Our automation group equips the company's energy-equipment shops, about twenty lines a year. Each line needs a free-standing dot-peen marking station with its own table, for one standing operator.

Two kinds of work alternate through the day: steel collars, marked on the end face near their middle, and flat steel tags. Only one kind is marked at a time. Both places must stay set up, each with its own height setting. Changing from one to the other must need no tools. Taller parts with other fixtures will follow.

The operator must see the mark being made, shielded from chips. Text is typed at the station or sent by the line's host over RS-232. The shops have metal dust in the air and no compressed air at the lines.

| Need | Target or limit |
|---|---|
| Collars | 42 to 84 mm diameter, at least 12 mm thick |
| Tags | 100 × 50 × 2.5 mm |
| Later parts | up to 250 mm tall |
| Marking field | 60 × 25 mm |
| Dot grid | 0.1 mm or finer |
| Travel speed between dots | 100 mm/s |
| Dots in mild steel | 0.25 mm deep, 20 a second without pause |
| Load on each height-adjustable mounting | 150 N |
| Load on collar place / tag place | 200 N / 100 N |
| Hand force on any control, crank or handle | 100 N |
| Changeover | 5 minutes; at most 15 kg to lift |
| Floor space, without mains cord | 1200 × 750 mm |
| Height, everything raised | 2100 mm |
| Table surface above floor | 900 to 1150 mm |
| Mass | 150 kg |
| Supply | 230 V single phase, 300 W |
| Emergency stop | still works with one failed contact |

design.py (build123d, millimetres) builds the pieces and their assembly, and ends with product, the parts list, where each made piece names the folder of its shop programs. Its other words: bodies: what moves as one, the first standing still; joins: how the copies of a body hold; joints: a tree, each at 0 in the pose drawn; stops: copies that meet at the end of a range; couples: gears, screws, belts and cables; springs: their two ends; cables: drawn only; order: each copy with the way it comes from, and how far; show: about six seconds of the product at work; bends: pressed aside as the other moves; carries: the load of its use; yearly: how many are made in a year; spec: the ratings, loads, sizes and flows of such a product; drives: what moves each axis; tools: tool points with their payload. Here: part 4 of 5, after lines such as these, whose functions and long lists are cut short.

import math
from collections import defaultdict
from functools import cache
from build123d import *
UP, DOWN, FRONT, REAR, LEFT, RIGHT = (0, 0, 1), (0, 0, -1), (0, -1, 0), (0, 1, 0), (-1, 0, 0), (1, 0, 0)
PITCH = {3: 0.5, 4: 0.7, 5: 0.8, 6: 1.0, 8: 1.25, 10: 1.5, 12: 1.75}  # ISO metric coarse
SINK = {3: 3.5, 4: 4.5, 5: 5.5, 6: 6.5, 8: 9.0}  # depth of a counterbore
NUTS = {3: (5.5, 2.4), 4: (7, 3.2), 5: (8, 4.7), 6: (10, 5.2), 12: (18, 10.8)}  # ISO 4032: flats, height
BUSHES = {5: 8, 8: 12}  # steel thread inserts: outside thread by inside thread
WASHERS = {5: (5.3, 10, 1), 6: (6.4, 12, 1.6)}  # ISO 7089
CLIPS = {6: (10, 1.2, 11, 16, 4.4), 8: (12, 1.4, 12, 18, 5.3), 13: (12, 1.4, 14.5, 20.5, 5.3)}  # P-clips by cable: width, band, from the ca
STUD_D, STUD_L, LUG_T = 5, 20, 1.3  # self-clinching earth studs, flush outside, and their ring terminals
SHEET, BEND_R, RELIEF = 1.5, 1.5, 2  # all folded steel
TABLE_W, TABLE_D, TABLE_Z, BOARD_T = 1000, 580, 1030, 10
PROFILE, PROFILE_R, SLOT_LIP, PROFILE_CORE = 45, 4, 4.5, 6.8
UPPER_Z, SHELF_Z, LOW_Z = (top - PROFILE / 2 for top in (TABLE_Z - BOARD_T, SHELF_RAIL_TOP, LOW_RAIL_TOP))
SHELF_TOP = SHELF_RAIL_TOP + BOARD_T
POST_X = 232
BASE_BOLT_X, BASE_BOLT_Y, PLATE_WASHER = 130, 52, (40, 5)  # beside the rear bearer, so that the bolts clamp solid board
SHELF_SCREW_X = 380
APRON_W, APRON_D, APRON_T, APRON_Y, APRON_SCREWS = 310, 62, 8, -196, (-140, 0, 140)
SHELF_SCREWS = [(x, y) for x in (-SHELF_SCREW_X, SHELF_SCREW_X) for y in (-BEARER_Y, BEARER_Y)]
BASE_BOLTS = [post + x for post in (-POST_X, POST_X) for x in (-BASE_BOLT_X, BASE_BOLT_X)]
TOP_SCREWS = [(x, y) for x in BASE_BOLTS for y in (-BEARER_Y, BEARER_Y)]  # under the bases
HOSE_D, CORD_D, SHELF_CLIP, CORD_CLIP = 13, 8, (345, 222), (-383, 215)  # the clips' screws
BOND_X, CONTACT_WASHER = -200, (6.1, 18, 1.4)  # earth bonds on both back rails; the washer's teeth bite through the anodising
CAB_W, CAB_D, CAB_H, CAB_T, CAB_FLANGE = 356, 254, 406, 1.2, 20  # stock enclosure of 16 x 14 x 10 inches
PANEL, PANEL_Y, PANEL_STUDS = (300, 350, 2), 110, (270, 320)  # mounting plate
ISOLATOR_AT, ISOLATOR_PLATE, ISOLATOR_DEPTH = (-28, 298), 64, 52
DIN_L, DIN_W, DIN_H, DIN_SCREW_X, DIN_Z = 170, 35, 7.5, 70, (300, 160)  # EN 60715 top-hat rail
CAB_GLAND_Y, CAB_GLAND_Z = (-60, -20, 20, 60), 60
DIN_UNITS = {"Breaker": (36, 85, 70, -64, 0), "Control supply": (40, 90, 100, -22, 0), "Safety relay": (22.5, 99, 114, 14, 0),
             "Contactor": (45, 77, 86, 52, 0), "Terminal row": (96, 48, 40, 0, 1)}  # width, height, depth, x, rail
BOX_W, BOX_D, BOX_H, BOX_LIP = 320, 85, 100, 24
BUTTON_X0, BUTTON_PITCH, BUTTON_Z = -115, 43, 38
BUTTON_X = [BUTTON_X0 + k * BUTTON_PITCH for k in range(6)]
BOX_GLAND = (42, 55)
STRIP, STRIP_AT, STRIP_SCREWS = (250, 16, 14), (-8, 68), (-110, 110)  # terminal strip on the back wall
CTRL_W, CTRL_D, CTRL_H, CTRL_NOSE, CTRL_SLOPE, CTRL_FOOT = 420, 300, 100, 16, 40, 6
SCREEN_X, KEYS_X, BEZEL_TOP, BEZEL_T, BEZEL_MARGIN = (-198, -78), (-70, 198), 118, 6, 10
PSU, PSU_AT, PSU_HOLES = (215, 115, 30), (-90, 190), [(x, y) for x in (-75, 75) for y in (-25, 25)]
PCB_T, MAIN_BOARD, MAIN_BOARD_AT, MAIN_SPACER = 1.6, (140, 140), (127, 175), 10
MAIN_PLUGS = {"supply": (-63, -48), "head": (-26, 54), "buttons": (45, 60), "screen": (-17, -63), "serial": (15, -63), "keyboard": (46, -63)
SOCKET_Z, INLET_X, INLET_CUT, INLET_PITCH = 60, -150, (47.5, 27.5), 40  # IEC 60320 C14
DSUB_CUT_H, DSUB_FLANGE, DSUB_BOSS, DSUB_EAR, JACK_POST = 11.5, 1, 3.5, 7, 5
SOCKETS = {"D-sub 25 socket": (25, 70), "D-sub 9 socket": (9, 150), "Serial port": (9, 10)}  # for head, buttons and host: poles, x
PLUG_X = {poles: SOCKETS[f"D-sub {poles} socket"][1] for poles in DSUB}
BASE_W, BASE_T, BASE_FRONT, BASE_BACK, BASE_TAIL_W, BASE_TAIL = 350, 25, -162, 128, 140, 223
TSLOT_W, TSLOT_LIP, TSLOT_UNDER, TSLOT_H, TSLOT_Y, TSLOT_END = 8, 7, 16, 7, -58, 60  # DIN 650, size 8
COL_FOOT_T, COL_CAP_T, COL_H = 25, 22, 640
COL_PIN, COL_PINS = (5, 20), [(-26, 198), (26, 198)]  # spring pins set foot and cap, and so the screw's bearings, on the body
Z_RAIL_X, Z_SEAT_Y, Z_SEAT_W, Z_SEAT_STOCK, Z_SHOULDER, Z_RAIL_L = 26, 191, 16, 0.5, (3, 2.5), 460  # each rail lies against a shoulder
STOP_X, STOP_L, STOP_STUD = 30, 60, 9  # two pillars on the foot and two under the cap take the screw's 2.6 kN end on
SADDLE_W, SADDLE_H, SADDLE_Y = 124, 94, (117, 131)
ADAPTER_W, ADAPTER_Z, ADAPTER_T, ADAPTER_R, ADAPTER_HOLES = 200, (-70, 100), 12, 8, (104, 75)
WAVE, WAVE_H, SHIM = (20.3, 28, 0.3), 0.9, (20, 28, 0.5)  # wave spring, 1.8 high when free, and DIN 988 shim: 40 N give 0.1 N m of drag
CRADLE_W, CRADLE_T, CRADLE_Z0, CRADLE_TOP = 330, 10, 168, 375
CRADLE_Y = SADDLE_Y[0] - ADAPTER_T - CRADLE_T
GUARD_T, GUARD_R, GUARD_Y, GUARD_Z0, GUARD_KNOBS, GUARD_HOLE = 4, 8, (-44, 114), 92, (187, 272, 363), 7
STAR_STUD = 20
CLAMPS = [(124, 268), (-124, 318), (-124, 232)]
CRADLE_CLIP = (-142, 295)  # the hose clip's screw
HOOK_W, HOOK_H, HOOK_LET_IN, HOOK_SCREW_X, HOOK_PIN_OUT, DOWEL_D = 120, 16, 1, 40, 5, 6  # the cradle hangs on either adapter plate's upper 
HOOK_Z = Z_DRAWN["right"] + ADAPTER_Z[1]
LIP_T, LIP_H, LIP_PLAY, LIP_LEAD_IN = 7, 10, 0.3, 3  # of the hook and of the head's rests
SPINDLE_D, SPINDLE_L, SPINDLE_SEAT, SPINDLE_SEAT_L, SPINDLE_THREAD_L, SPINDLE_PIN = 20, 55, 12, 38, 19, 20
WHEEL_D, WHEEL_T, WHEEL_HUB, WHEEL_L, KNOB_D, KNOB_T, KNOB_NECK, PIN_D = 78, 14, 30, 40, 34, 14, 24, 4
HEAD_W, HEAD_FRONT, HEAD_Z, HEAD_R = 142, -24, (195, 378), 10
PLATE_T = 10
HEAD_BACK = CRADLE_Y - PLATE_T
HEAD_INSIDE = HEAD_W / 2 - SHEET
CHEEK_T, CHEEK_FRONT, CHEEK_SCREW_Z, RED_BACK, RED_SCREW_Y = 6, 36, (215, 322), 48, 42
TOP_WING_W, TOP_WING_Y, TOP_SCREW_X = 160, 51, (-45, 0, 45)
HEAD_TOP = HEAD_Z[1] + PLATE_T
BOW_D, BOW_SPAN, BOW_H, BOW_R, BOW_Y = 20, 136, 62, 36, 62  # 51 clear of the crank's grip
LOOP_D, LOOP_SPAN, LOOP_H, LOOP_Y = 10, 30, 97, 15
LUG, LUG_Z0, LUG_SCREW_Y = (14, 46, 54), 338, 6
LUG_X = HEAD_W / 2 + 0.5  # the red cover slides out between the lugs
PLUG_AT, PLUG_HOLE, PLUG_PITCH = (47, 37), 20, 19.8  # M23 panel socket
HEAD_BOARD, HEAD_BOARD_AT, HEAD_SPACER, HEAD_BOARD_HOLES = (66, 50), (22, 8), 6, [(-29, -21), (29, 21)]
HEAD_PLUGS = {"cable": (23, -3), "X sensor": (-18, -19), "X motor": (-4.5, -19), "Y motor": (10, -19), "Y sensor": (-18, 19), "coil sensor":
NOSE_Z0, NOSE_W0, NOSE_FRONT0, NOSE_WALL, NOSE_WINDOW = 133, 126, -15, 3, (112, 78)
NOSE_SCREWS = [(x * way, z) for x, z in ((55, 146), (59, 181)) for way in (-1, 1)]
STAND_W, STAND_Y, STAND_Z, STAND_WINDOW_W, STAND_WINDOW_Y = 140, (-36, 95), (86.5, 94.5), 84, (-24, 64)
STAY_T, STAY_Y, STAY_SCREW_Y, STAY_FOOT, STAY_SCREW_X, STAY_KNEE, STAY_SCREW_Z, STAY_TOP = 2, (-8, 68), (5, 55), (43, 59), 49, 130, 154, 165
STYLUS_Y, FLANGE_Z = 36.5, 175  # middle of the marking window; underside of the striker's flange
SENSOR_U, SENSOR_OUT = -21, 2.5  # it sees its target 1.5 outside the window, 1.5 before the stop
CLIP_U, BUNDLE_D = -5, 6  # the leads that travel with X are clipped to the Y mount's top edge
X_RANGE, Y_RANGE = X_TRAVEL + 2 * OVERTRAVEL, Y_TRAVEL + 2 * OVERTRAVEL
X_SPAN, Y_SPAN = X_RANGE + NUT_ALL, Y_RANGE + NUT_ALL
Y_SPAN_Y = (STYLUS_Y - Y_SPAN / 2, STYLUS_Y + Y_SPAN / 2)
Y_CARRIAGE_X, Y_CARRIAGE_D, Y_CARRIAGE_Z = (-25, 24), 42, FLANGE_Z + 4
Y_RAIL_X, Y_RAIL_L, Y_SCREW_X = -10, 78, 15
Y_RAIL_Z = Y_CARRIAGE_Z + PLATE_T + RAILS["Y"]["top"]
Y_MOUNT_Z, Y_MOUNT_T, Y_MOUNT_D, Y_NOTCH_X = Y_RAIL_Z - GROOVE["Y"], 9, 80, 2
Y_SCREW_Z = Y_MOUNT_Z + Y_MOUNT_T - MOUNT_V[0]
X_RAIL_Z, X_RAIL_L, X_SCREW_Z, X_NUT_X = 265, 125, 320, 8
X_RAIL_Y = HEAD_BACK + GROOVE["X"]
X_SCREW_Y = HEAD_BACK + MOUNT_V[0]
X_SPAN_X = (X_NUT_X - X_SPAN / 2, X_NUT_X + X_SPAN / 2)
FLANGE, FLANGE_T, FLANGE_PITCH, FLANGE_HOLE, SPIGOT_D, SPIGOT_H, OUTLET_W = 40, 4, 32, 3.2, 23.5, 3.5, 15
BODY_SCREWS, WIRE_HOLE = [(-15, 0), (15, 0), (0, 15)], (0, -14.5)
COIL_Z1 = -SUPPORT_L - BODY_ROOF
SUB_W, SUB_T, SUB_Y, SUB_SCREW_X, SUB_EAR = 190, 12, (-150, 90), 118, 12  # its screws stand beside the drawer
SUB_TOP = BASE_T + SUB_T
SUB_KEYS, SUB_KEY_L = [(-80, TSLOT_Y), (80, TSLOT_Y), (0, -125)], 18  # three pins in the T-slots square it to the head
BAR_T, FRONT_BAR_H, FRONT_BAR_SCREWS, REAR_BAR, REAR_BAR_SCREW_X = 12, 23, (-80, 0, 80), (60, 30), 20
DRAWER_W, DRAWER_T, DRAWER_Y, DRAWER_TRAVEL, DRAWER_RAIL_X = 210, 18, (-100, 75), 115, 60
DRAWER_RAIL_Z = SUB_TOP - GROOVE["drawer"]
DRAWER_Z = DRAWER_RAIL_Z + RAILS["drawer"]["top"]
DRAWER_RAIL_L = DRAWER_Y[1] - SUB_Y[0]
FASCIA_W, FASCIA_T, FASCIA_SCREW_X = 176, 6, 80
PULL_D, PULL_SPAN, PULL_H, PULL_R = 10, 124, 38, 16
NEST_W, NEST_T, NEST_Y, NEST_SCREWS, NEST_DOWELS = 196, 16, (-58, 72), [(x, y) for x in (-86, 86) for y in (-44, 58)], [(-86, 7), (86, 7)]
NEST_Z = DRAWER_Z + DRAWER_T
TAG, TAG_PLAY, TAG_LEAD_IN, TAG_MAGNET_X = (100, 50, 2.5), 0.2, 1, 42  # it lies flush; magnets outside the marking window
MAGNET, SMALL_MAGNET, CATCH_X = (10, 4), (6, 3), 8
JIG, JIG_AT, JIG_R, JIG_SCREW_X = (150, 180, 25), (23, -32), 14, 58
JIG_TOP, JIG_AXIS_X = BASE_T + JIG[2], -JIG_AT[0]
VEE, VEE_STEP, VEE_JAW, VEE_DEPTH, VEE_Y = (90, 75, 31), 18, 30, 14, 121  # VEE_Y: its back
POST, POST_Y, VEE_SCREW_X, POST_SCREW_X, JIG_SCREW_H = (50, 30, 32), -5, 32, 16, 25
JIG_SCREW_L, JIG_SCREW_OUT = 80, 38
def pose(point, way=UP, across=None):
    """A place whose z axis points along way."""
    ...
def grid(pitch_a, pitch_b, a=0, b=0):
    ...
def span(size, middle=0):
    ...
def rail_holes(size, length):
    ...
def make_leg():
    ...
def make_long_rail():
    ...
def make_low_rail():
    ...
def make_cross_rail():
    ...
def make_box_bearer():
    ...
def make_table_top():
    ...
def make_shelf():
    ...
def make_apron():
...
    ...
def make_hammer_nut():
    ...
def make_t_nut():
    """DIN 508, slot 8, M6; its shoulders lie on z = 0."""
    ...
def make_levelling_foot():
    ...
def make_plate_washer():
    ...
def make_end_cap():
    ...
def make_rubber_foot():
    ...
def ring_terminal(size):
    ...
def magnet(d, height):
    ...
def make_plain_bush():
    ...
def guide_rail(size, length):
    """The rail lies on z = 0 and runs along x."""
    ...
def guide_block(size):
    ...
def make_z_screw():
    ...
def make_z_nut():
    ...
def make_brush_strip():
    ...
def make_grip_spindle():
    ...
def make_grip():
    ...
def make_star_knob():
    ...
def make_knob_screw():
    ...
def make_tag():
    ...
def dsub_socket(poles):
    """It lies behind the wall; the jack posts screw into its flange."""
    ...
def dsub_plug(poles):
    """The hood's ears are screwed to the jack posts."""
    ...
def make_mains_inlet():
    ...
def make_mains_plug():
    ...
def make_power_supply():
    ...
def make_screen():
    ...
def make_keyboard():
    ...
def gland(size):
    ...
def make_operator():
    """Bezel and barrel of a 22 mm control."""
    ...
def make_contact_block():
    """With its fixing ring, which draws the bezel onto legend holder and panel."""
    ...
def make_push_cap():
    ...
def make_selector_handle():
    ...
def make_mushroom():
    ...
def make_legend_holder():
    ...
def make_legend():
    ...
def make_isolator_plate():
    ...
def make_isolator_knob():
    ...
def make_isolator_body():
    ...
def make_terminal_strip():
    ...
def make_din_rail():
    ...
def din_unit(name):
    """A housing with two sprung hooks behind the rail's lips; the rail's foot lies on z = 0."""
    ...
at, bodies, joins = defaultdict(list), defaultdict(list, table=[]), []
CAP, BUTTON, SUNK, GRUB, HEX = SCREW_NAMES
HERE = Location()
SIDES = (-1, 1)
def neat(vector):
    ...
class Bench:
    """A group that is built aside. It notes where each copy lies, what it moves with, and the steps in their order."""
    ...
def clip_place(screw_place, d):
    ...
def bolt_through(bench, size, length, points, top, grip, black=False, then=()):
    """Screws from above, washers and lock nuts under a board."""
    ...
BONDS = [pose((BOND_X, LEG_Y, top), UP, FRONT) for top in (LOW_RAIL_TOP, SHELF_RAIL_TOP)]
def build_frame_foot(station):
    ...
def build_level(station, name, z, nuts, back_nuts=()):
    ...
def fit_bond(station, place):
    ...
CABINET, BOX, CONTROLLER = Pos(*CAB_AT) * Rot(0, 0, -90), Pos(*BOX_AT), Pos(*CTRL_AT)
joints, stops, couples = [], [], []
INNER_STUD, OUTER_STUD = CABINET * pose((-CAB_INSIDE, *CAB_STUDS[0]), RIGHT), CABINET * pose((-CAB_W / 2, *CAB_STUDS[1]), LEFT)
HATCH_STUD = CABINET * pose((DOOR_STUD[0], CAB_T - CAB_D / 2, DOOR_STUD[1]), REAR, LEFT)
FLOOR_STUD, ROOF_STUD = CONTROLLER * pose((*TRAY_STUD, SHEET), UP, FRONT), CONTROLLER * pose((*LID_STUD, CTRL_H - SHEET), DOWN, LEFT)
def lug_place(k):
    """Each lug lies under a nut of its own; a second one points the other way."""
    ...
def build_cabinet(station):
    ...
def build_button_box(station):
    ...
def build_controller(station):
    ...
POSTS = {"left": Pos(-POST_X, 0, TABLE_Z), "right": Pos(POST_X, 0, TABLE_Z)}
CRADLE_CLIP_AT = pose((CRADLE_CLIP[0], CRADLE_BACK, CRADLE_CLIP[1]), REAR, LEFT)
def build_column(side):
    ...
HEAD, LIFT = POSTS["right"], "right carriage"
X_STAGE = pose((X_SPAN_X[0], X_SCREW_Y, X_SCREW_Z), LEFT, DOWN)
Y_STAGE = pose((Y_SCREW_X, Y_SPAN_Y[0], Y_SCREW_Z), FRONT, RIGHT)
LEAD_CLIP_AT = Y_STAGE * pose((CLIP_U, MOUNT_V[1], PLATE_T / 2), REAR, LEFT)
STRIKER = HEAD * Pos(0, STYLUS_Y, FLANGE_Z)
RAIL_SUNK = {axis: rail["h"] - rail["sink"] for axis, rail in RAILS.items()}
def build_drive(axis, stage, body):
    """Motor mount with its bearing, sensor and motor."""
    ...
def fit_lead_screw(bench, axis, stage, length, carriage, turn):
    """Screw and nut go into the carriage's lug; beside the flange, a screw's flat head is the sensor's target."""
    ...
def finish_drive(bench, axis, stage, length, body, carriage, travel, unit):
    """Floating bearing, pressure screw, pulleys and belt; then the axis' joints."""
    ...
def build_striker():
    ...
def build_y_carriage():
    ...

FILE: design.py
def build_slides():
    """The X carriage with the whole Y axis on it."""
    slides = Bench("slides", HEAD, "X carriage")
    slides.put("X carriage")
    slides.put("X block", [pose((0, X_RAIL_Y, X_RAIL_Z), FRONT)], REAR, 20)
    slides.screws(CAP, 3, 8, FRONT, [(x, Y_SPAN_Y[1] + PLATE_T - 5, z) for x, z in X_BLOCK_SCREWS], reach=5)
    slides.put("Y mount", [], DOWN, 20)
    feet = [(x, y, Y_MOUNT_Z + SINK[4]) for x, y in Y_FEET]
    pins = [pose((x, y, Y_MOUNT_Z), DOWN) for x, y in Y_PINS]
    slides.put("Spring pin 2.5x16", [pin for pin in pins if pin.position.Y > STYLUS_Y], DOWN, 20, join=("Y mount-1", "press"))
    slides.screws(CAP, 4, 12, DOWN, [foot for foot in feet if foot[1] > STYLUS_Y], reach=SINK[4])
    under = pose((Y_RAIL_X, STYLUS_Y, Y_RAIL_Z), DOWN, REAR)
    slides.put("Y rail", [under], DOWN, 10)
    slides.screws(CAP, 3, 8, DOWN, [(Y_RAIL_X, STYLUS_Y + y, Y_RAIL_Z - RAIL_SUNK["Y"]) for y in rail_holes("Y", Y_RAIL_L)], reach=5)
    slides.put("Y block", [under], FRONT, 80, "Y carriage")
    carriage = build_y_carriage()
    y_unit = fit_lead_screw(carriage, "Y", Y_STAGE, Y_SPAN, "Y carriage", 0)
    slides.take(carriage, path=[[0, -8, 0], [90, 0, 0]])
    drive, y_motor = build_drive("Y", Y_STAGE, "X carriage")
    slides.take(drive, FRONT, 70)
    slides.put("Spring pin 2.5x16", [pin for pin in pins if pin.position.Y < STYLUS_Y], DOWN, 20, join=("Y mount-1", "press"))
    slides.screws(CAP, 4, 12, DOWN, [foot for foot in feet if foot[1] < STYLUS_Y], reach=SINK[4])
    slides.screws(CAP, 3, 6, DOWN, [(x, STYLUS_Y + y, Y_CARRIAGE_Z + PLATE_T - 3) for x, y in Y_BLOCK_SCREWS], "Y carriage", reach=PLATE_T)
    finish_drive(slides, "Y", Y_STAGE, Y_SPAN, "X carriage", "Y carriage", Y_RANGE, y_unit)
    slides.put("Lead clip", [clip_place(LEAD_CLIP_AT, BUNDLE_D)], UP, 10)
    slides.screws(BUTTON, 4, 8, UP, [(LEAD_CLIP_AT * Pos(0, 0, clip_foot(BUNDLE_D))).position])
    slides.take(build_striker(), DOWN, 15)
    slides.screws(CAP, 3, 12, DOWN, [(x, STYLUS_Y + y, FLANGE_Z) for x, y in grid(FLANGE_PITCH, FLANGE_PITCH)], "Y carriage")
    x_unit = fit_lead_screw(slides, "X", X_STAGE, X_SPAN, "X carriage", 90)
    stops.extend([{"joint": "Y", "at": -Y_RANGE / 2, "between": ["Y nut-1", "Motor mount-1"]}, {"joint": "Y", "at": Y_RANGE / 2, "between": ["Nut bracket-1", "X carriage-1"]}])
    return slides, x_unit, y_motor


def build_head_top():
    top = Bench("head top", HEAD, LIFT)
    top.put("Top plate")
    top.put("Bow handle", [Pos(0, BOW_Y, HEAD_TOP)], UP, 10)
    top.screws(CAP, 6, 12, DOWN, [(x, BOW_Y, HEAD_Z[1] + SINK[6]) for x in span(BOW_SPAN)], reach=SINK[6])
    top.put("Head socket", [Pos(*PLUG_AT, HEAD_TOP)], UP, 20)
    top.screws(BUTTON, 3, 10, UP, [(x, y, HEAD_TOP + 3) for x, y in grid(PLUG_PITCH, PLUG_PITCH, *PLUG_AT)])
    board_z = HEAD_Z[1] - HEAD_SPACER
    top.put("Spacer", [Pos(x, y, board_z) for x, y in HEAD_BOARD_SCREWS], DOWN, 10)
    top.put("Head board", [pose((*HEAD_BOARD_AT, board_z), DOWN)], DOWN, 10)
    top.screws(CAP, 3, 12, DOWN, [(x, y, board_z - PCB_T) for x, y in HEAD_BOARD_SCREWS])
    return top


def build_head():
    head = Bench("head", HEAD, LIFT)
    head.put("Back plate")
    head.put("X rail", [pose((0, X_RAIL_Y, X_RAIL_Z), FRONT)], FRONT, 20)
    head.screws(CAP, 3, 12, FRONT, [(x, X_RAIL_Y - RAIL_SUNK["X"], X_RAIL_Z) for x in rail_holes("X", X_RAIL_L)], reach=5)
    slides, x_unit, y_motor = build_slides()
    head.take(slides, RIGHT, 220)
    drive, x_motor = build_drive("X", X_STAGE, LIFT)
    head.take(drive, LEFT, 150)
    head.put("Screw support", [pose((X_SPAN_X[1], X_SCREW_Y, X_SCREW_Z), RIGHT, UP)], RIGHT, 100)
    head.put("Spring pin 2.5x16", [pose((x, CRADLE_Y - 0.5, z), REAR) for x, z in X_PINS], REAR, 20, join=("Back plate-1", "press"))
    head.screws(CAP, 4, 12, REAR, [(x, CRADLE_Y - SINK[4], z) for x, z in X_FEET], reach=SINK[4])
    finish_drive(head, "X", X_STAGE, X_SPAN, LIFT, "X carriage", X_RANGE, x_unit)
    stops.extend([{"joint": "X", "at": -X_RANGE / 2, "between": ["X nut-1", "Motor mount-2"]}, {"joint": "X", "at": X_RANGE / 2, "between": ["X carriage-1", "Screw support-1"]}])
    for way in (LEFT, RIGHT):
        head.put("Head cheek", [Pos(way[0] * CHEEK_X, 0)], way, 80)
    head.screws(CAP, 3, 14, REAR, [(x, CRADLE_Y - SINK[3], z) for x, z in CHEEK_SCREWS], reach=SINK[3])
    head.take(build_head_top(), UP, 20)
    head.screws(BUTTON, 5, 20, UP, [(x, HEAD_BACK + PLATE_T / 2, HEAD_TOP) for x in TOP_SCREW_X])
    nose = Bench("nose", HEAD, LIFT)
    nose.put("Nose")
    nose.put("Insert M4", [pose((x, HEAD_BACK, z), REAR) for x, z in NOSE_SCREWS], REAR, 12, join=("Nose-1", "press"))  # knurled inserts, melted in
    for way in (LEFT, RIGHT):
        nose.put("Insert M4", [pose((way[0] * HEAD_INSIDE, y, STAY_SCREW_Z), way) for y in STAY_SCREW_Y], way, 12, join=("Nose-1", "press"))
    nose.put("Bellows", [Pos(0, STYLUS_Y, NOSE_Z0)], DOWN, 12, join=("Nose-1", "glue"))
    head.take(nose, DOWN, 120)
    head.screws(CAP, 4, 12, REAR, [(x, CRADLE_Y - SINK[4], z) for x, z in NOSE_SCREWS], reach=SINK[4])
    head.put("Red cover", [], FRONT, 90)
    for way, word in ((RIGHT, "right"), (LEFT, "left")):
        head.screws(BUTTON, 3, 6, way, [(way[0] * HEAD_W / 2, RED_SCREW_Y, z) for z in CHEEK_SCREW_Z])
        loop = Bench(f"{word} loop", HEAD * pose((way[0] * LUG_X, LOOP_Y, 0), UP, way), LIFT)
        loop.put("Handle lug")
        loop.put("Loop handle", [pose((LUG[0] / 2, 0, LUG_Z0 + LUG[2]), UP, REAR)], UP, 10)
        loop.screws(CAP, 5, 30, DOWN, [(LUG[0] / 2, y, LUG_Z0 + LUG[2] - 20) for y in span(LOOP_SPAN)], reach=LUG[2] - 20)
        head.take(loop, way, 70)
        head.screws(CAP, 4, 16, way, [(way[0] * (LUG_X + LUG[0] - SINK[4]), y, LUG_SCREW_Z) for y in span(2 * LUG_SCREW_Y, LOOP_Y)], reach=SINK[4])
    stand = Bench("stand", HEAD, LIFT)
    stand.put("Stand frame")
    stand.put("Stay", [HERE, Pos(0, sum(STAY_Y)) * Rot(0, 0, 180)], UP, 10)
    stand.screws(BUTTON, 4, 8, UP, [(x, y, STAND_Z[1] + STAY_T) for x in (-STAY_SCREW_X, STAY_SCREW_X) for y in STAY_SCREW_Y])
    head.take(stand, DOWN, 90)
    for way in (LEFT, RIGHT):
        head.screws(BUTTON, 4, 8, way, [(way[0] * (HEAD_INSIDE + STAY_T), y, STAY_SCREW_Z) for y in STAY_SCREW_Y])
    return head, {"X": x_motor, "Y": y_motor}


def build_cradle():
    cradle = Bench("cradle", HEAD, LIFT)
    cradle.put("Cradle")
    for size, points in CRADLE_BUSHES.items():
        cradle.put(f"Thread insert M{size}", [pose((x, CRADLE_BACK, z), FRONT) for x, z in points], FRONT, 15)
    hook = Bench("hook", HEAD * Pos(0, CRADLE_BACK, HOOK_Z), LIFT)
    hook.put("Cradle hook")
    hook.put("Dowel 6x16", [Pos(0, ADAPTER_T / 2, -HOOK_PIN_OUT)], UP, 25, join=("Cradle hook-1", "press"))
    cradle.take(hook, REAR, 20)
    cradle.screws(CAP, 6, 16, FRONT, [(x, CRADLE_Y + SINK[6], z) for x, z in HOOK_SCREWS], reach=SINK[6])
    cradle.put("Head rest", [Pos(x, CRADLE_Y, z) for x, z in RESTS], FRONT, 20)
    cradle.screws(CAP, 5, 20, FRONT, [(x, HEAD_BACK - LIP_PLAY - LIP_T + SINK[5], z) for x, z in REST_SCREWS], reach=SINK[5])
    cradle.put("Hose clip", [clip_place(CRADLE_CLIP_AT, HOSE_D)], REAR, 20)
    cradle.screws(BUTTON, 5, 10, REAR, [(CRADLE_CLIP[0], CRADLE_BACK + clip_foot(HOSE_D), CRADLE_CLIP[1])])
    return cradle


def hang_head(station):
    """Cradle and head each hang by their weight before any screw is started. With four knobs out, both go over to the other column."""
    fitter, unhook = Bench("", HEAD, LIFT), [[0, 0, LIP_H + 2], [0, -400, 0]]
    fitter.take(build_cradle(), path=unhook)
    fitter.put("Star knob", [pose((x, SADDLE_Y[0], z), REAR) for x, z in CRADLE_BUSHES[5]], REAR, STAR_STUD + 2)
    head, motors = build_head()
    fitter.take(head, path=unhook)
    for k, (x, z) in enumerate(CLAMPS):
        clamp = Bench(f"clamp {k + 1}", HEAD * pose((x, HEAD_BACK, z), FRONT), LIFT)
        spindle = clamp.put("Clamp spindle")[0]
        grip = clamp.put("Clamp knob" if k == len(CLAMPS) - 1 else "Clamp wheel", [Pos(0, 0, SPINDLE_L)], UP, WHEEL_L)[0]
        pin = clamp.put("Pin 4x24", [pose((-KNOB_NECK / 2, 0, SPINDLE_L + SPINDLE_PIN), RIGHT)], RIGHT, 30, join=(spindle, "press"))[0]
        joins.append([pin, grip, "press"])
        fitter.take(clamp, FRONT, 400)
    fitter.put("Head plug", [Pos(*PLUG_AT, HEAD_TOP)], UP, 20)
    fitter.put("Guard", [], FRONT, 420)
    for way in (LEFT, RIGHT):
        seats = [pose((way[0] * (CRADLE_W / 2 + GUARD_T), CRADLE_Y + CRADLE_T / 2, z), way) for z in GUARD_KNOBS]
        fitter.put("Nylon washer", seats, way, 10)
        fitter.put("Star knob", [seat * Pos(0, 0, WASHERS[5][2]) for seat in seats], way, STAR_STUD + 2)
    station.steps += fitter.steps
    return motors


# ---------------------------------------------------------------- fixtures
T_NUT_Z = BASE_T - TSLOT_LIP
JIG_FRAME = POSTS["left"] * Pos(*JIG_AT, BASE_T)


def fit_drawer(column):
    for way in (LEFT, RIGHT):
        column.put("T-nut", [Pos(way[0] * SUB_SCREW_X, TSLOT_Y, T_NUT_Z)], way, BASE_W / 2)
    plate = Bench("sub plate", POSTS["right"])
    plate.put("Sub plate")
    plate.put("Dowel 8x18", [Pos(x, y, SUB_TOP - SUB_KEY_L) for x, y in SUB_KEYS], UP, 20, join=("Sub plate-1", "press"))
    column.take(plate, UP, 20)
    column.screws(CAP, 6, 16, UP, [(x, TSLOT_Y, SUB_TOP - SINK[6]) for x in (-SUB_SCREW_X, SUB_SCREW_X)], reach=SINK[6])
    rails = (-DRAWER_RAIL_X, DRAWER_RAIL_X)
    column.put("Drawer rail", [pose((x, DRAWER_RAIL_Y, DRAWER_RAIL_Z), UP, REAR) for x in rails], UP, 20)
    column.screws(CAP, 3, 8, UP, [(x, DRAWER_RAIL_Y + y, DRAWER_RAIL_Z + RAIL_SUNK["drawer"]) for x in rails for y in rail_holes("drawer", DRAWER_RAIL_L)], reach=5)
    column.put("Rear bar", [], UP, 20)
    column.screws(CAP, 5, 30, UP, [(x, y, SUB_TOP + 20) for x, y in REAR_BAR_SCREWS], reach=10)
    catch = column.put("Magnet", [pose(point, REAR) for point in CATCHES], FRONT, 10, join=("Rear bar-1", "glue"))[0]
    drawer = Bench("drawer", POSTS["right"], "drawer")
    drawer.put("Drawer")
    drawer.put("Block 12", [pose((x, y, DRAWER_RAIL_Z), UP, REAR) for x, y in DRAWER_BLOCKS], DOWN, 10)
    drawer.screws(CAP, 3, 12, UP, [(x, y, DRAWER_Z + 9) for x, y in DRAWER_BLOCK_SCREWS], reach=9)
    keeper = drawer.screws(SUNK, 6, 12, REAR, CATCHES)[0]
    drawer.put("Keeper", [Pos(*KEEPER_AT)], DOWN, 10)
    drawer.screws(CAP, 5, 16, UP, [(x, y, DRAWER_Z + 8) for x, y in KEEPER_SCREWS], reach=10)
    drawer.put("Dowel 6x24", [Pos(x, y, NEST_Z - 14) for x, y in NEST_DOWELS], UP, 20, join=("Drawer-1", "press"))
    drawer.put("Nest", [], UP, 20)
    drawer.screws(CAP, 5, 20, UP, [(x, y, NEST_TOP - SINK[5]) for x, y in NEST_SCREWS], reach=SINK[5])
    floor = NEST_TOP - TAG[2]
    magnets = drawer.put("Small magnet", [Pos(x, STYLUS_Y, floor - SMALL_MAGNET[1]) for x in (-TAG_MAGNET_X, TAG_MAGNET_X)], UP, 10, join=("Nest-1", "glue"))
    drawer.put("Tag", [Pos(0, STYLUS_Y, floor)], UP, 10, join=(magnets[0], "magnet"))
    front = Bench("drawer front", POSTS["right"], "drawer")
    front.put("Fascia")
    front.put("Drawer pull", [pose((0, DRAWER_Y[0] - FASCIA_T, DRAWER_MID), FRONT)], FRONT, 10)
    front.screws(SUNK, 5, 16, REAR, [(x, DRAWER_Y[0], DRAWER_MID) for x in span(PULL_SPAN)])
    drawer.take(front, FRONT, 10)
    drawer.screws(BUTTON, 5, 16, FRONT, [(x, DRAWER_Y[0] - FASCIA_T, DRAWER_MID) for x in (-FASCIA_SCREW_X, FASCIA_SCREW_X)])
    column.take(drawer, FRONT, 260)
    bar = Bench("front bar", POSTS["right"])
    bar.put("Front bar")
    bar.put("Small magnet", [pose((x, y - SMALL_MAGNET[1] - 0.1, z), REAR) for x, y, z in OPEN_CATCHES], REAR, 10, join=("Front bar-1", "glue"))
    column.take(bar, FRONT, 20)
    column.screws(CAP, 5, 20, FRONT, [(x, SUB_Y[0] - BAR_T, BASE_T + SUB_T / 2) for x in FRONT_BAR_SCREWS])
    joints.append({"name": "drawer", "type": "slide", "on": "table", "moves": "drawer", "at": column.point(0, 0, DRAWER_Z), "axis": FRONT, "range": [0, DRAWER_TRAVEL],
                   "holds_by": [catch, keeper]})  # two magnets hold it shut with 30 N; two small ones hold it open with 14 N
    stops.extend([{"joint": "drawer", "at": 0, "between": ["Drawer-1", "Rear bar-1"]}, {"joint": "drawer", "at": DRAWER_TRAVEL, "between": ["Keeper-1", "Front bar-1"]}])


def fit_jig(column):
    for way, (x, y) in zip((LEFT, RIGHT), JIG_SCREWS):
        column.put("T-nut", [Pos(JIG_AT[0] + x, TSLOT_Y, T_NUT_Z)], way, BASE_W / 2)
    jig = Bench("jig", JIG_FRAME)
    jig.put("Jig plate")
    jig.put("Vee block", [Pos(JIG_AXIS_X, VEE_Y, JIG[2])], UP, 10)
    jig.put("Screw post", [Pos(JIG_AXIS_X, POST_Y, JIG[2])], UP, 10)
    jig.screws(CAP, 6, 30, DOWN, [(x, y, SINK[6]) for x, y in VEE_SCREWS + POST_SCREWS], reach=SINK[6])
    knob = (JIG_AXIS_X, POST_Y - POST[1] / 2 - JIG_SCREW_OUT, JIG[2] + JIG_SCREW_H)
    jig.put("Knob screw", [pose(knob, FRONT)], FRONT, JIG_SCREW_L, "jig screw")
    column.take(jig, FRONT, 290)
    column.screws(CAP, 6, 30, UP, [(JIG_AT[0] + x, TSLOT_Y, JIG_TOP - SINK[6]) for x, y in JIG_SCREWS], reach=SINK[6])
    per_mm = 360 / PITCH[8]
    joints.append({"name": "jig screw", "type": "screw", "pitch": PITCH[8], "on": "table", "moves": "jig screw", "at": jig.point(*knob), "axis": REAR,
                   "range": [(JIG_SCREW_OUT - JIG_SCREW_L) * per_mm, JIG_SCREW_OUT * per_mm], "comes_out": True})
    stops.append({"joint": "jig screw", "at": JIG_SCREW_OUT * per_mm, "between": ["Knob screw-1", "Screw post-1"]})


# ---------------------------------------------------------------- the whole station
WALL_PLUG_AT, SHELF_CLIP_AT, CORD_CLIP_AT = (-435, 470, 18), Pos(*SHELF_CLIP, SHELF_TOP), Pos(*CORD_CLIP, SHELF_TOP)
UNDER_TOP = [[0, 0, -PROFILE], [0, -TABLE_D, 0]]  # below the front rail, and out
station = Bench("station")
build_frame_foot(station)
build_cabinet(station)
fit_bond(station, BONDS[0])
build_level(station, "shelf", SHELF_Z, [-SHELF_SCREW_X, SHELF_SCREW_X], [BOND_X])
fit_bond(station, BONDS[1])
station.put("Shelf", [Pos(0, 0, SHELF_TOP)], UP, 250)
station.screws(SUNK, 6, 20, UP, [(x, y, SHELF_TOP) for x, y in SHELF_SCREWS])
station.put("Hose clip", [clip_place(SHELF_CLIP_AT, HOSE_D)], UP, 20)
station.put("Cord clip", [clip_place(CORD_CLIP_AT, CORD_D)], UP, 20)
bolt_through(station, 5, 25, [SHELF_CLIP, CORD_CLIP], SHELF_TOP + clip_foot(HOSE_D), clip_foot(HOSE_D) + BOARD_T, then=[[0, 0, -PROFILE], [0, TABLE_D / 2, 0]])
build_button_box(station)
build_controller(station)
build_level(station, "upper", UPPER_Z, BASE_BOLTS)
station.put("Table top", [Pos(0, 0, TABLE_Z)], UP, 20)
station.screws(SUNK, 6, 20, UP, [(x, y, TABLE_Z) for x, y in TOP_SCREWS])
station.put("Apron", [Pos(POST_X, APRON_Y, TABLE_Z)], UP, 20)
bolt_through(station, 6, 30, [(POST_X + x, APRON_Y) for x in APRON_SCREWS], TABLE_Z + APRON_T, APRON_T + BOARD_T, black=True, then=UNDER_TOP)
for side, fit_fixture in (("left", fit_jig), ("right", fit_drawer)):
    column = build_column(side)
    fit_fixture(column)
    station.take(column, UP, 20 if side == "left" else COL_H + 120)
BOLT_Z = TABLE_Z - BOARD_T - PLATE_WASHER[1]
station.step(station.lay("Plate washer", *[Pos(x, BASE_BOLT_Y, BOLT_Z) for x in BASE_BOLTS]), path=[[0, 0, -15], *UNDER_TOP])
station.screws(CAP, 10, 30, DOWN, [(x, BASE_BOLT_Y, BOLT_Z) for x in BASE_BOLTS], then=UNDER_TOP)
motors = hang_head(station)
station.put("Wall plug", [pose(WALL_PLUG_AT, FRONT)], REAR, 20)


def run(frame, body, *points):
    return [(body, (frame * Pos(*point)).position) for point in points]


def cable(d, finish, *runs):
    """Each point is passed in the mean direction of the stretches before and after it."""
    owners, points = zip(*sum(runs, []))
    ways = [(b - a).normalized() for a, b in zip(points, points[1:])]
    return {"d": d, "finish": finish, "through": [[owner, neat(point), neat((before + after).normalized())] for owner, point, before, after in zip(owners, points, ways[:1] + ways, ways + ways[-1:])]}


def pair(d, finishes, apart, *runs):
    """Two wires side by side."""
    return [cable(d, finish, *[[(owner, point + Vector(apart) * side) for owner, point in stretch] for stretch in runs]) for side, finish in zip(SIDES, finishes)]


def fixed(frame, *points):
    return run(frame, "table", *points)


def terminal(name, way, dx=0):
    """A clamp on the top (1) or the underside (-1) of a unit on the DIN rails, and a point a little way out from it."""
    width, height, depth, x, rail = DIN_UNITS[name]
    return [(x + dx, PANEL_Y - 0.55 * depth, DIN_Z[rail] + way * (height / 2 + out)) for out in (0, 10)]


def link(finishes, start, end, *between):
    return pair(2.5, finishes, (1.5, 1.5, 0), fixed(CABINET, *start, *between, *end[::-1]))


def through_gland(k):
    """From inside the cabinet to the outside."""
    return [(-CAB_W / 2 - out, CAB_GLAND_Y[k], CAB_GLAND_Z) for out in (-20, -10, 28, 40)]


def up_to_shelf(k):
    """From the terminal row through a gland, up behind the table and over the shelf's back rail."""
    x, y, wall = 12 * k - 28, CAB_GLAND_Y[k], -CAB_W / 2
    return fixed(CABINET, *terminal("Terminal row", -1, x), (x - 14, (PANEL_Y + y) / 2, CAB_GLAND_Z + 22), (-110, y + 4, CAB_GLAND_Z), *through_gland(k),
                 (wall - 74, y, CAB_GLAND_Z + 35), (wall - 78, y, 300), (wall - 74, y, 590), (wall - 32, y, 630))


def from_lug(stud, k=0):
    return lug_tail(stud * lug_place(k))


def lug_tail(place):
    return fixed(place, (0, -18, LUG_T / 2), (0, -27, LUG_T))


def through_clip(frame, body, d, way=1, dx=0, dz=0):
    width, band = CLIPS[d][:2]
    return run(clip_place(frame, d), body, *[(dx, way * y, band + d / 2 + dz) for y in span(width + 2)])


def to_carriage(dx, dz):
    """The service loop hangs from the board in the head's front, long enough for both ends of X; then rearward through the clip."""
    loop = [(x + dx, y, z + dz) for x, y, z in ((50, -10, 340), (25, -10, 309))]
    return run(HEAD, LIFT, loop[0]) + run(HEAD, "X carriage", loop[1]) + through_clip(HEAD * LEAD_CLIP_AT, "X carriage", BUNDLE_D, -1, -dx, dz)


def to_coil(dx, dz, dy):
    """Through the service loop, down beside the Y drive and in by the striker's wire outlet."""
    return (to_carriage(dx, dz), run(HEAD, "X carriage", *[(x, y + 2 * dy, z) for x, y, z in ((27, 18, 304), (31.5, 15, 270), (31.5, 7, 235), (31.5, -5, 205), (20, -13, 184))]),
            run(STRIKER, "Y carriage", (3, -31, dy - 2), (0, -22, dy - 3), (0, WIRE_HOLE[1] + dy - 0.3, -7), (0, WIRE_HOLE[1] + dy, COIL_Z1)))


def main_plug(name):
    x, y = MAIN_PLUGS[name]
    return [(MAIN_BOARD_AT[0] + x, MAIN_BOARD_AT[1] + y, BOARD_TOP + up) for up in (8, 20)]


def head_plug(name):
    x, y = HEAD_PLUGS[name]
    return [(HEAD_BOARD_AT[0] + x, HEAD_BOARD_AT[1] - y, UNDER_BOARD - down) for down in (7, 11)]


ISOLATOR_BACK, ISOLATOR_Y = CAB_INSIDE - ISOLATOR_DEPTH, ISOLATOR_AT[0]
BOND_TAILS = [lug_tail(place * Pos(0, 0, CONTACT_WASHER[2]))[::-1] for place in BONDS]
PSU_TERMINALS = PSU_AT[0] + PSU[0] / 2 - 8.5
COIL_AT, COIL_R = (290, 20), 100
HOSE_COIL = [(COIL_AT[0] + COIL_R * math.cos(math.radians(a)), COIL_AT[1] - COIL_R * math.sin(math.radians(a)), SHELF_TOP + HOSE_D / 2 + 0.5 + (HOSE_D + 2) * (810 - a) / 360) for a in range(0, 811, 45)]
BOARD_TOP = SHEET + MAIN_SPACER + PCB_T
UNDER_BOARD = HEAD_Z[1] - HEAD_SPACER - PCB_T
BLACK, GREY, EARTH, BROWN, BLUE, RED = "black rubber", "grey plastic", "#9bb51e plastic", "brown plastic", "blue plastic", "red plastic"
MAINS, DC = (BROWN, BLUE), (RED, "black plastic")
STRIP_Y = BOX_D - SHEET - STRIP[2] / 2
cables = [
    cable(CORD_D, BLACK, fixed(HERE, (WALL_PLUG_AT[0], WALL_PLUG_AT[1] - 62, 18), (WALL_PLUG_AT[0], 385, 18), (WALL_PLUG_AT[0], 335, 70), (WALL_PLUG_AT[0], 320, 205)),
          fixed(CABINET, *through_gland(0)[::-1], (-100, -60, 72), (40, -50, 235), (ISOLATOR_BACK - 25, ISOLATOR_Y, 280), (ISOLATOR_BACK, ISOLATOR_Y, 282))),
    cable(3, EARTH, fixed(CABINET, *[(ISOLATOR_BACK - out, ISOLATOR_Y + 14, 282) for out in (0, 20)], (85, -10, 235), (-10, 50, 215), *terminal("Terminal row", 1, -24)[::-1])),
    cable(3, EARTH, fixed(CABINET, *terminal("Terminal row", -1, -44), (-70, 88, 95), (-145, 90, 88)), from_lug(INNER_STUD)[::-1]),
    cable(3, EARTH, from_lug(INNER_STUD, 1), fixed(CABINET, (-160, 50, 200), (-150, -30, 130), (-140, -80, 190)), from_lug(HATCH_STUD)[::-1]),  # slack for the door
    cable(4, EARTH, from_lug(OUTER_STUD, 1), fixed(HERE, (-280, 250, 240), (-255, 266, 200)), BOND_TAILS[0]),
    cable(4, EARTH, from_lug(OUTER_STUD), fixed(HERE, (-305, 285, 430), (-295, 300, 700), (-285, 296, 795), (-255, 272, 802)), BOND_TAILS[1]),
    *link(MAINS, [(ISOLATOR_BACK, ISOLATOR_Y, 314), (ISOLATOR_BACK - 20, ISOLATOR_Y, 316)], terminal("Breaker", 1), (60, -20, 362), (-50, 40, 374)),
    *link(MAINS, terminal("Breaker", -1, 9), terminal("Control supply", -1, -10), (-44, PANEL_Y - 46, 234)),
    *link(MAINS, terminal("Breaker", -1, -9), terminal("Contactor", -1, -14), (-50, PANEL_Y - 70, 218), (20, PANEL_Y - 70, 218)),
    *link(DC, terminal("Control supply", 1), terminal("Safety relay", 1, -5), (-8, PANEL_Y - 60, 372)),
    *link(DC, terminal("Safety relay", 1, 5), terminal("Contactor", 1), (38, PANEL_Y - 55, 370)),
    *[wire for dx in (-9, -3, 3, 9) for wire in link(DC, terminal("Safety relay", -1, dx), terminal("Terminal row", 1, 14 + dx))],  # both stop channels, the reset and the controller's enable
    *link(MAINS, terminal("Contactor", -1, 10), terminal("Terminal row", 1, 40)),
    cable(CORD_D, BLACK, up_to_shelf(1), through_clip(CORD_CLIP_AT, "table", CORD_D, -1),
          fixed(CONTROLLER, (INLET_X - 24, CTRL_D + 105, 30), (INLET_X - 13.5, CTRL_D + 60, SOCKET_Z), (INLET_X - 13.5, CTRL_D + 36, SOCKET_Z))),
    cable(6, GREY, up_to_shelf(2), fixed(CONTROLLER, (-60, CTRL_D + 150, 0), (90, CTRL_D + 125, 15), (PLUG_X[9], CTRL_D + 70, SOCKET_Z), (PLUG_X[9], CTRL_D + 44, SOCKET_Z))),
    cable(10, BLACK, up_to_shelf(3), fixed(HERE, (-250, 232, SHELF_TOP + 6), (60, 228, SHELF_TOP + 6), (250, 205, SHELF_TOP + 6), (372, 105, SHELF_TOP + 6), (404, 10, SHELF_TOP + 6), (408, -95, SHELF_TOP + 26)),
          fixed(BOX, (BOX_W / 2 + 70, BOX_GLAND[0] + 12, BOX_GLAND[1] - 4), *[(BOX_W / 2 + x, *BOX_GLAND) for x in (45, 32, -10)], (BOX_W / 2 - 26, 62, 62), (STRIP_AT[0] + STRIP[0] / 2, STRIP_Y, STRIP_AT[1]))),
    *[wire for x, apart in [(BUTTON_X[0], 11), *[(x, 5) for x in BUTTON_X]]
      for wire in pair(2, DC, (apart, 0, 0), fixed(BOX, (x, STRIP_Y, STRIP_AT[1] - STRIP[1] / 2), (x, STRIP_Y - 2, 48), (x, 58, BUTTON_Z), (x, SHEET + 44, BUTTON_Z)))],
    # the hose arches over the bow handle to the cradle's left end, 110 from the crank's axis; from there to the shelf's clip it hangs behind the table in a loop that reaches either column at full height
    cable(HOSE_D, BLACK, run(HEAD, LIFT, (*PLUG_AT, HEAD_TOP + 40), (PLUG_AT[0] + 4, PLUG_AT[1] - 2, 470), (48, 37, 506), (14, 52, 525), (-48, 80, 498), (-100, 101, 448), (-126, 112, 385), (-127.5, 113, 330)),
          through_clip(HEAD * CRADLE_CLIP_AT, LIFT, HOSE_D, -1), run(HEAD, LIFT, (-128, 120, 250)),
          fixed(HERE, (72, 200, 1085), (50, 280, 1046), (42, 320, 990), (44, 330, 780), (70, 330, 570), (170, 330, 490), (285, 330, 570), (326, 326, 750), (330, 285, 812)),
          through_clip(SHELF_CLIP_AT, "table", HOSE_D, -1),
          fixed(HERE, (345, 165, 832), (COIL_AT[0] + COIL_R - 15, 105, 850), *HOSE_COIL, (190, -85, SHELF_TOP + 7), (90, -20, SHELF_TOP + 7), (30, 140, SHELF_TOP + 22), (-70, 205, SHELF_TOP + 50)),
          fixed(CONTROLLER, (PLUG_X[25], CTRL_D + 90, SOCKET_Z), (PLUG_X[25], CTRL_D + 44, SOCKET_Z))),
    *pair(2.5, MAINS, (1.5, 1.5, 0), fixed(CONTROLLER, (INLET_X, CTRL_D - 24, SOCKET_Z), (INLET_X + 4, CTRL_D - 42, SOCKET_Z), (-100, 240, 52), (0, 224, 46), (PSU_TERMINALS, 222, 32), (PSU_TERMINALS, 222, 19.5))),

    cable(3, EARTH, fixed(CONTROLLER, (INLET_X - 14, CTRL_D - 24, SOCKET_Z), (INLET_X - 14, CTRL_D - 36, SOCKET_Z - 2), (-155, 260, 28)), from_lug(FLOOR_STUD)[::-1]),
    cable(3, EARTH, from_lug(FLOOR_STUD, 1), fixed(CONTROLLER, (-30, 262, 20), (0, 248, 38), (PSU_TERMINALS, 234, 32), (PSU_TERMINALS, 233, 19.5))),
    cable(3, EARTH, from_lug(FLOOR_STUD, 1), fixed(CONTROLLER, (-20, 278, 30), (10, 250, 65), (-40, 215, 82)), from_lug(ROOF_STUD)[::-1]),
    *pair(3, DC, (0, 2.5, 0), fixed(CONTROLLER, (PSU_TERMINALS, 160, 19.5), (PSU_TERMINALS + 2, 160, 34), (38, 148, 46), *main_plug("supply")[::-1])),
    *[cable(d, GREY, fixed(CONTROLLER, *[(SOCKETS[socket][1], CTRL_D - y, SOCKET_Z) for y in (11, 26)], *between, *main_plug(plug)[::-1]))
      for d, socket, plug, between in ((5, "D-sub 25 socket", "head", [(88, 245, 50)]), (3, "D-sub 9 socket", "buttons", [(163, 248, 50)]), (3, "Serial port", "serial", [(70, 205, 66), (130, 128, 56)]))],
    *[cable(3, GREY, fixed(CONTROLLER, *main_plug(name), (x + 30, 104, 48)),
            fixed(CONTROLLER * FACE.location, (x, 85, -22), (x, 85, -8))) for name, x in (("screen", sum(SCREEN_X) / 2), ("keyboard", sum(KEYS_X) / 2))],
    cable(4, GREY, run(HEAD, LIFT, (*PLUG_AT, HEAD_Z[1] - 2), (PLUG_AT[0], PLUG_AT[1] + 1, 364), (48, 31, 352), (47, 19, 351), *head_plug("cable")[::-1])),
    *pair(2, DC, (0, 1.1, 0), run(HEAD, LIFT, *head_plug("X motor"), (15, 20, 355), (9, 16, 357.5), (4, 15, 357.5))),
    cable(2, GREY, run(HEAD, LIFT, *head_plug("X sensor"), (-6, 40, 360), (-35, 52, 368), (-56, 60, 360), (-59, 63, 347), (X_SPAN_X[0] - 16, X_SCREW_Y, X_SCREW_Z - SENSOR_U))),
    *pair(2, DC, (1.05, 0, 0), run(HEAD, LIFT, *head_plug("Y motor"), (43, 10, 350)), to_carriage(0, 1.4), run(HEAD, "X carriage", (22, 30, 306), (24.6, 44, 299), (24.6, 45, 288))),
    cable(2, GREY, run(HEAD, LIFT, *head_plug("Y sensor"), (20, -16, 351)), to_carriage(-1.6, -0.9),
          run(HEAD, "X carriage", (25, 22, 304), (31, 20, 270), (32, 2, 226), (22, -7, 214), (0, -14, 220), (-6, -12, 230), (Y_SCREW_X + SENSOR_U, Y_SPAN_Y[0] - 16, Y_SCREW_Z))),
    *pair(1.5, DC, (0.8, 0, 0), run(HEAD, LIFT, *head_plug("coil"), (36, -11, 352)), *to_coil(1.1, -1, 0.6)),
    cable(1.2, GREY, run(HEAD, LIFT, *head_plug("coil sensor"), (29, -14, 350)), *to_coil(0, -2.3, -0.8))]


def each(piece, part):
    return [(place, part) for place in at[piece]]


if __name__ == "__main__":
    assembly = Compound(children=[
        *[place * part for place, part in each("Levelling foot", make_levelling_foot())],  # Levelling foot
        *[place * part for place, part in each("Nut M12", hex_nut(12, *NUTS[12]))],  # Nut M12
        *[place * part for place, part in each("Leg", make_leg())],  # Leg
        *[place * part for place, part in each("Cross rail", make_cross_rail())],  # Cross rail
        *[place * part for place, part in each("Hammer nut", make_hammer_nut())],  # Hammer nut
        *[place * part for place, part in each("Button screw M8x25", screw(BUTTON, 8, 25))],  # Button screw M8x25
        at["Low rail"][0] * make_low_rail(),  # Low rail-1
        at["Box bearer"][0] * make_box_bearer(),  # Box bearer-1
        at["End cap"][0] * make_end_cap(),  # End cap-1
        at["Mounting plate"][0] * make_mounting_plate(),  # Mounting plate-1
        *[place * part for place, part in each("DIN rail", make_din_rail())],  # DIN rail
        *[place * part for place, part in each("Button screw M4x8", screw(BUTTON, 4, 8))],  # Button screw M4x8
        at["Breaker"][0] * din_unit("Breaker"),  # Breaker-1
        at["Control supply"][0] * din_unit("Control supply"),  # Control supply-1
        at["Safety relay"][0] * din_unit("Safety relay"),  # Safety relay-1
        at["Contactor"][0] * din_unit("Contactor"),  # Contactor-1
        at["Terminal row"][0] * din_unit("Terminal row"),  # Terminal row-1
        at["Cabinet body"][0] * make_cabinet_body(),  # Cabinet body-1
        *[place * part for place, part in each("Earth stud", make_earth_stud())],  # Earth stud
        *[place * part for place, part in each("Nut M5", hex_nut(5, *NUTS[5]))],  # Nut M5
        *[place * part for place, part in each("Earth lug", ring_terminal(5))],  # Earth lug
        *[place * part for place, part in each("Gland M20", gland(20))],  # Gland M20
        *[place * part for place, part in each("Gland nut M20", hex_nut(20, 26, 5))],  # Gland nut M20
        at["Isolator plate"][0] * make_isolator_plate(),  # Isolator plate-1
        at["Isolator knob"][0] * make_isolator_knob(),  # Isolator knob-1
        at["Isolator body"][0] * make_isolator_body(),  # Isolator body-1
        at["Name plate"][0] * make_name_plate(),  # Name plate-1
        at["Cabinet door"][0] * make_cabinet_door(),  # Cabinet door-1
        *[place * part for place, part in each("Button screw M6x12", screw(BUTTON, 6, 12))],  # Button screw M6x12
        *[place * part for place, part in each("Contact washer", ring(*CONTACT_WASHER))],  # Contact washer
        *[place * part for place, part in each("Rail lug", ring_terminal(6))],  # Rail lug
        *[place * part for place, part in each("Long rail", make_long_rail())],  # Long rail
        at["Shelf"][0] * make_shelf(),  # Shelf-1
        *[place * part for place, part in each("Sunk screw M6x20", screw(SUNK, 6, 20))],  # Sunk screw M6x20
        *[place * part for place, part in each("Hose clip", p_clip(HOSE_D))],  # Hose clip
        at["Cord clip"][0] * p_clip(CORD_D),  # Cord clip-1
        *[place * part for place, part in each("Button screw M5x25", screw(BUTTON, 5, 25))],  # Button screw M5x25
        *[place * part for place, part in each("Washer M5", ring(*WASHERS[5]))],  # Washer M5
        *[place * part for place, part in each("Lock nut M5", lock_nut(5))],  # Lock nut M5
        at["Button housing"][0] * make_button_housing(),  # Button housing-1
        *[place * part for place, part in each("Clinch nut M3", clinch_nut(3))],  # Clinch nut M3
        at["Gland M25"][0] * gland(25),  # Gland M25-1
        at["Gland nut M25"][0] * hex_nut(25, 32, 5),  # Gland nut M25-1
        at["Terminal strip"][0] * make_terminal_strip(),  # Terminal strip-1
        *[place * part for place, part in each("Button screw M3x8", screw(BUTTON, 3, 8))],  # Button screw M3x8
        at["Button panel"][0] * make_button_panel(),  # Button panel-1
        *[place * part for place, part in each("Legend holder", make_legend_holder())],  # Legend holder
        *[place * part for place, part in each("Legend", make_legend())],  # Legend
        at["Emergency stop bezel"][0] * make_operator(),  # Emergency stop bezel-1
        at["Stop mushroom"][0] * make_mushroom(),  # Stop mushroom-1
        at["Emergency stop contacts"][0] * make_contact_block(),  # Emergency stop contacts-1
        at["Reset button bezel"][0] * make_operator(),  # Reset button bezel-1
        at["Blue cap"][0] * make_push_cap(),  # Blue cap-1
        at["Reset button contacts"][0] * make_contact_block(),  # Reset button contacts-1
        *[place * part for place, part in each("Selector bezel", make_operator())],  # Selector bezel
        *[place * part for place, part in each("Selector handle", make_selector_handle())],  # Selector handle
        *[place * part for place, part in each("Selector contacts", make_contact_block())],  # Selector contacts
        at["Stop button bezel"][0] * make_operator(),  # Stop button bezel-1
        at["Red cap"][0] * make_push_cap(),  # Red cap-1
        at["Stop button contacts"][0] * make_contact_block(),  # Stop button contacts-1
        at["Start button bezel"][0] * make_operator(),  # Start button bezel-1
        at["Green cap"][0] * make_push_cap(),  # Green cap-1
        at["Start button contacts"][0] * make_contact_block(),  # Start button contacts-1
        *[place * part for place, part in each("Button screw M5x20", screw(BUTTON, 5, 20))],  # Button screw M5x20
        *[place * part for place, part in each("Button screw M3x6", screw(BUTTON, 3, 6))],  # Button screw M3x6
        at["Controller tray"][0] * make_controller_tray(),  # Controller tray-1
        *[place * part for place, part in each("Controller cheek", make_controller_cheek())],  # Controller cheek
        at["Power supply"][0] * make_power_supply(),  # Power supply-1
        *[place * part for place, part in each("Button screw M4x5", screw(BUTTON, 4, 5))],  # Button screw M4x5
        *[place * part for place, part in each("Standoff", hex_nut(3, 5.5, MAIN_SPACER))],  # Standoff
        at["Main board"][0] * make_main_board(),  # Main board-1
        at["Mains inlet"][0] * make_mains_inlet(),  # Mains inlet-1
        at["D-sub 25 socket"][0] * dsub_socket(25),  # D-sub 25 socket-1
        *[place * part for place, part in each("Jack post", pillar(3, JACK_POST, 6, 3.5))],  # Jack post
        at["D-sub 9 socket"][0] * dsub_socket(9),  # D-sub 9 socket-1
        at["Serial port"][0] * dsub_socket(9),  # Serial port-1
        *[place * part for place, part in each("Rubber foot", make_rubber_foot())],  # Rubber foot
        at["Controller cover"][0] * make_controller_cover(),  # Controller cover-1
        at["Screen"][0] * make_screen(),  # Screen-1
        at["Keyboard"][0] * make_keyboard(),  # Keyboard-1
        at["Feed plug"][0] * make_mains_plug(),  # Feed plug-1
        at["D-sub 25 plug"][0] * dsub_plug(25),  # D-sub 25 plug-1
        *[place * part for place, part in each("Cap screw M3x10", screw(CAP, 3, 10))],  # Cap screw M3x10
        at["D-sub 9 plug"][0] * dsub_plug(9),  # D-sub 9 plug-1
        at["Table top"][0] * make_table_top(),  # Table top-1
        at["Apron"][0] * make_apron(),  # Apron-1
        *[place * part for place, part in each("Button screw M6x30", screw(BUTTON, 6, 30))],  # Button screw M6x30
        *[place * part for place, part in each("Washer M6", ring(*WASHERS[6]))],  # Washer M6
        *[place * part for place, part in each("Lock nut M6", lock_nut(6))],  # Lock nut M6
        *[place * part for place, part in each("Column body", make_column_body())],  # Column body
        *[place * part for place, part in each("Z rail", guide_rail("Z", Z_RAIL_L))],  # Z rail
        *[place * part for place, part in each("Cap screw M4x20", screw(CAP, 4, 20))],  # Cap screw M4x20
        *[place * part for place, part in each("Spring pin 5x20", spring_pin(*COL_PIN))],  # Spring pin 5x20
        *[place * part for place, part in each("Column foot", make_column_foot())],  # Column foot
        *[place * part for place, part in each("Plain bush", make_plain_bush())],  # Plain bush
        *[place * part for place, part in each("Stop pillar", pillar(6, STOP_L, STOP_STUD, 12))],  # Stop pillar
        *[place * part for place, part in each("Base", make_base())],  # Base
        *[place * part for place, part in each("Cap screw M8x60", screw(CAP, 8, 60))],  # Cap screw M8x60
        *[place * part for place, part in each("Z carriage", make_z_carriage())],  # Z carriage
        *[place * part for place, part in each("Z block", guide_block("Z"))],  # Z block
        *[place * part for place, part in each("Cap screw M4x10", screw(CAP, 4, 10))],  # Cap screw M4x10
        *[place * part for place, part in each("Z screw", make_z_screw())],  # Z screw
        *[place * part for place, part in each("Z nut", make_z_nut())],  # Z nut
        *[place * part for place, part in each("Cap screw M4x14", screw(CAP, 4, 14))],  # Cap screw M4x14
        *[place * part for place, part in each("Column cap", make_column_cap())],  # Column cap
        *[place * part for place, part in each("Button screw M8x40", screw(BUTTON, 8, 40))],  # Button screw M8x40
        *[place * part for place, part in each("Bearing 3201 outer", bearing_ring(3201, False))],  # Bearing 3201 outer
        *[place * part for place, part in each("Bearing 3201 inner", bearing_ring(3201, True))],  # Bearing 3201 inner
        *[place * part for place, part in each("Friction plate", make_friction_plate())],  # Friction plate
        *[place * part for place, part in each("Sunk screw M4x16", screw(SUNK, 4, 16))],  # Sunk screw M4x16
        *[place * part for place, part in each("Wave washer", make_wave_washer())],  # Wave washer
        *[place * part for place, part in each("Shim", ring(*SHIM))],  # Shim
        *[place * part for place, part in each("Crank", make_crank())],  # Crank
        *[place * part for place, part in each("End washer", ring(6.4, 17, 3))],  # End washer
        *[place * part for place, part in each("Set screw M6x16", screw(GRUB, 6, 16))],  # Set screw M6x16
        *[place * part for place, part in each("Grip spindle", make_grip_spindle())],  # Grip spindle
        *[place * part for place, part in each("Grip", make_grip())],  # Grip
        *[place * part for place, part in each("Column cover", make_column_cover())],  # Column cover
        *[place * part for place, part in each("Brush strip", make_brush_strip())],  # Brush strip
        *[place * part for place, part in each("Rule", make_rule())],  # Rule
        *[place * part for place, part in each("Saddle", make_saddle())],  # Saddle
        *[place * part for place, part in each("Cap screw M5x16", screw(CAP, 5, 16))],  # Cap screw M5x16
        *[place * part for place, part in each("Adapter plate", make_adapter_plate())],  # Adapter plate
        *[place * part for place, part in each("Cap screw M6x16", screw(CAP, 6, 16))],  # Cap screw M6x16
        *[place * part for place, part in each("T-nut", make_t_nut())],  # T-nut
        at["Jig plate"][0] * make_jig_plate(),  # Jig plate-1
        at["Vee block"][0] * make_vee_block(),  # Vee block-1
        at["Screw post"][0] * make_screw_post(),  # Screw post-1
        *[place * part for place, part in each("Cap screw M6x30", screw(CAP, 6, 30))],  # Cap screw M6x30
        at["Knob screw"][0] * make_knob_screw(),  # Knob screw-1
        at["Sub plate"][0] * make_sub_plate(),  # Sub plate-1
        *[place * part for place, part in each("Dowel 8x18", dowel(TSLOT_W, SUB_KEY_L))],  # Dowel 8x18
        *[place * part for place, part in each("Drawer rail", guide_rail("drawer", DRAWER_RAIL_L))],  # Drawer rail
        *[place * part for place, part in each("Cap screw M3x8", screw(CAP, 3, 8))],  # Cap screw M3x8
        at["Rear bar"][0] * make_rear_bar(),  # Rear bar-1
        *[place * part for place, part in each("Cap screw M5x30", screw(CAP, 5, 30))],  # Cap screw M5x30
        *[place * part for place, part in each("Magnet", magnet(*MAGNET))],  # Magnet
        at["Drawer"][0] * make_drawer(),  # Drawer-1
        *[place * part for place, part in each("Block 12", guide_block("drawer"))],  # Block 12
        *[place * part for place, part in each("Cap screw M3x12", screw(CAP, 3, 12))],  # Cap screw M3x12
        *[place * part for place, part in each("Sunk screw M6x12", screw(SUNK, 6, 12))],  # Sunk screw M6x12
        at["Keeper"][0] * make_keeper(),  # Keeper-1
        *[place * part for place, part in each("Dowel 6x24", dowel(DOWEL_D, 24))],  # Dowel 6x24
        at["Nest"][0] * make_nest(),  # Nest-1
        *[place * part for place, part in each("Cap screw M5x20", screw(CAP, 5, 20))],  # Cap screw M5x20
        *[place * part for place, part in each("Small magnet", magnet(*SMALL_MAGNET))],  # Small magnet
        at["Tag"][0] * make_tag(),  # Tag-1
        at["Fascia"][0] * make_fascia(),  # Fascia-1
        at["Drawer pull"][0] * make_drawer_pull(),  # Drawer pull-1
        *[place * part for place, part in each("Sunk screw M5x16", screw(SUNK, 5, 16))],  # Sunk screw M5x16
        *[place * part for place, part in each("Button screw M5x16", screw(BUTTON, 5, 16))],  # Button screw M5x16
        at["Front bar"][0] * make_front_bar(),  # Front bar-1
        *[place * part for place, part in each("Plate washer", make_plate_washer())],  # Plate washer
        *[place * part for place, part in each("Cap screw M10x30", screw(CAP, 10, 30))],  # Cap screw M10x30
        at["Cradle"][0] * make_cradle(),  # Cradle-1
        *[place * part for place, part in each("Thread insert M8", ring(8, BUSHES[8], CRADLE_T))],  # Thread insert M8
        *[place * part for place, part in each("Thread insert M5", ring(5, BUSHES[5], CRADLE_T))],  # Thread insert M5
        at["Cradle hook"][0] * make_cradle_hook(),  # Cradle hook-1
        at["Dowel 6x16"][0] * dowel(DOWEL_D, 16),  # Dowel 6x16-1
        *[place * part for place, part in each("Head rest", make_head_rest())],  # Head rest
        at["Button screw M5x10"][0] * screw(BUTTON, 5, 10),  # Button screw M5x10-1
        *[place * part for place, part in each("Star knob", make_star_knob())],  # Star knob
        at["Back plate"][0] * make_back_plate(),  # Back plate-1
        at["X rail"][0] * guide_rail("X", X_RAIL_L),  # X rail-1
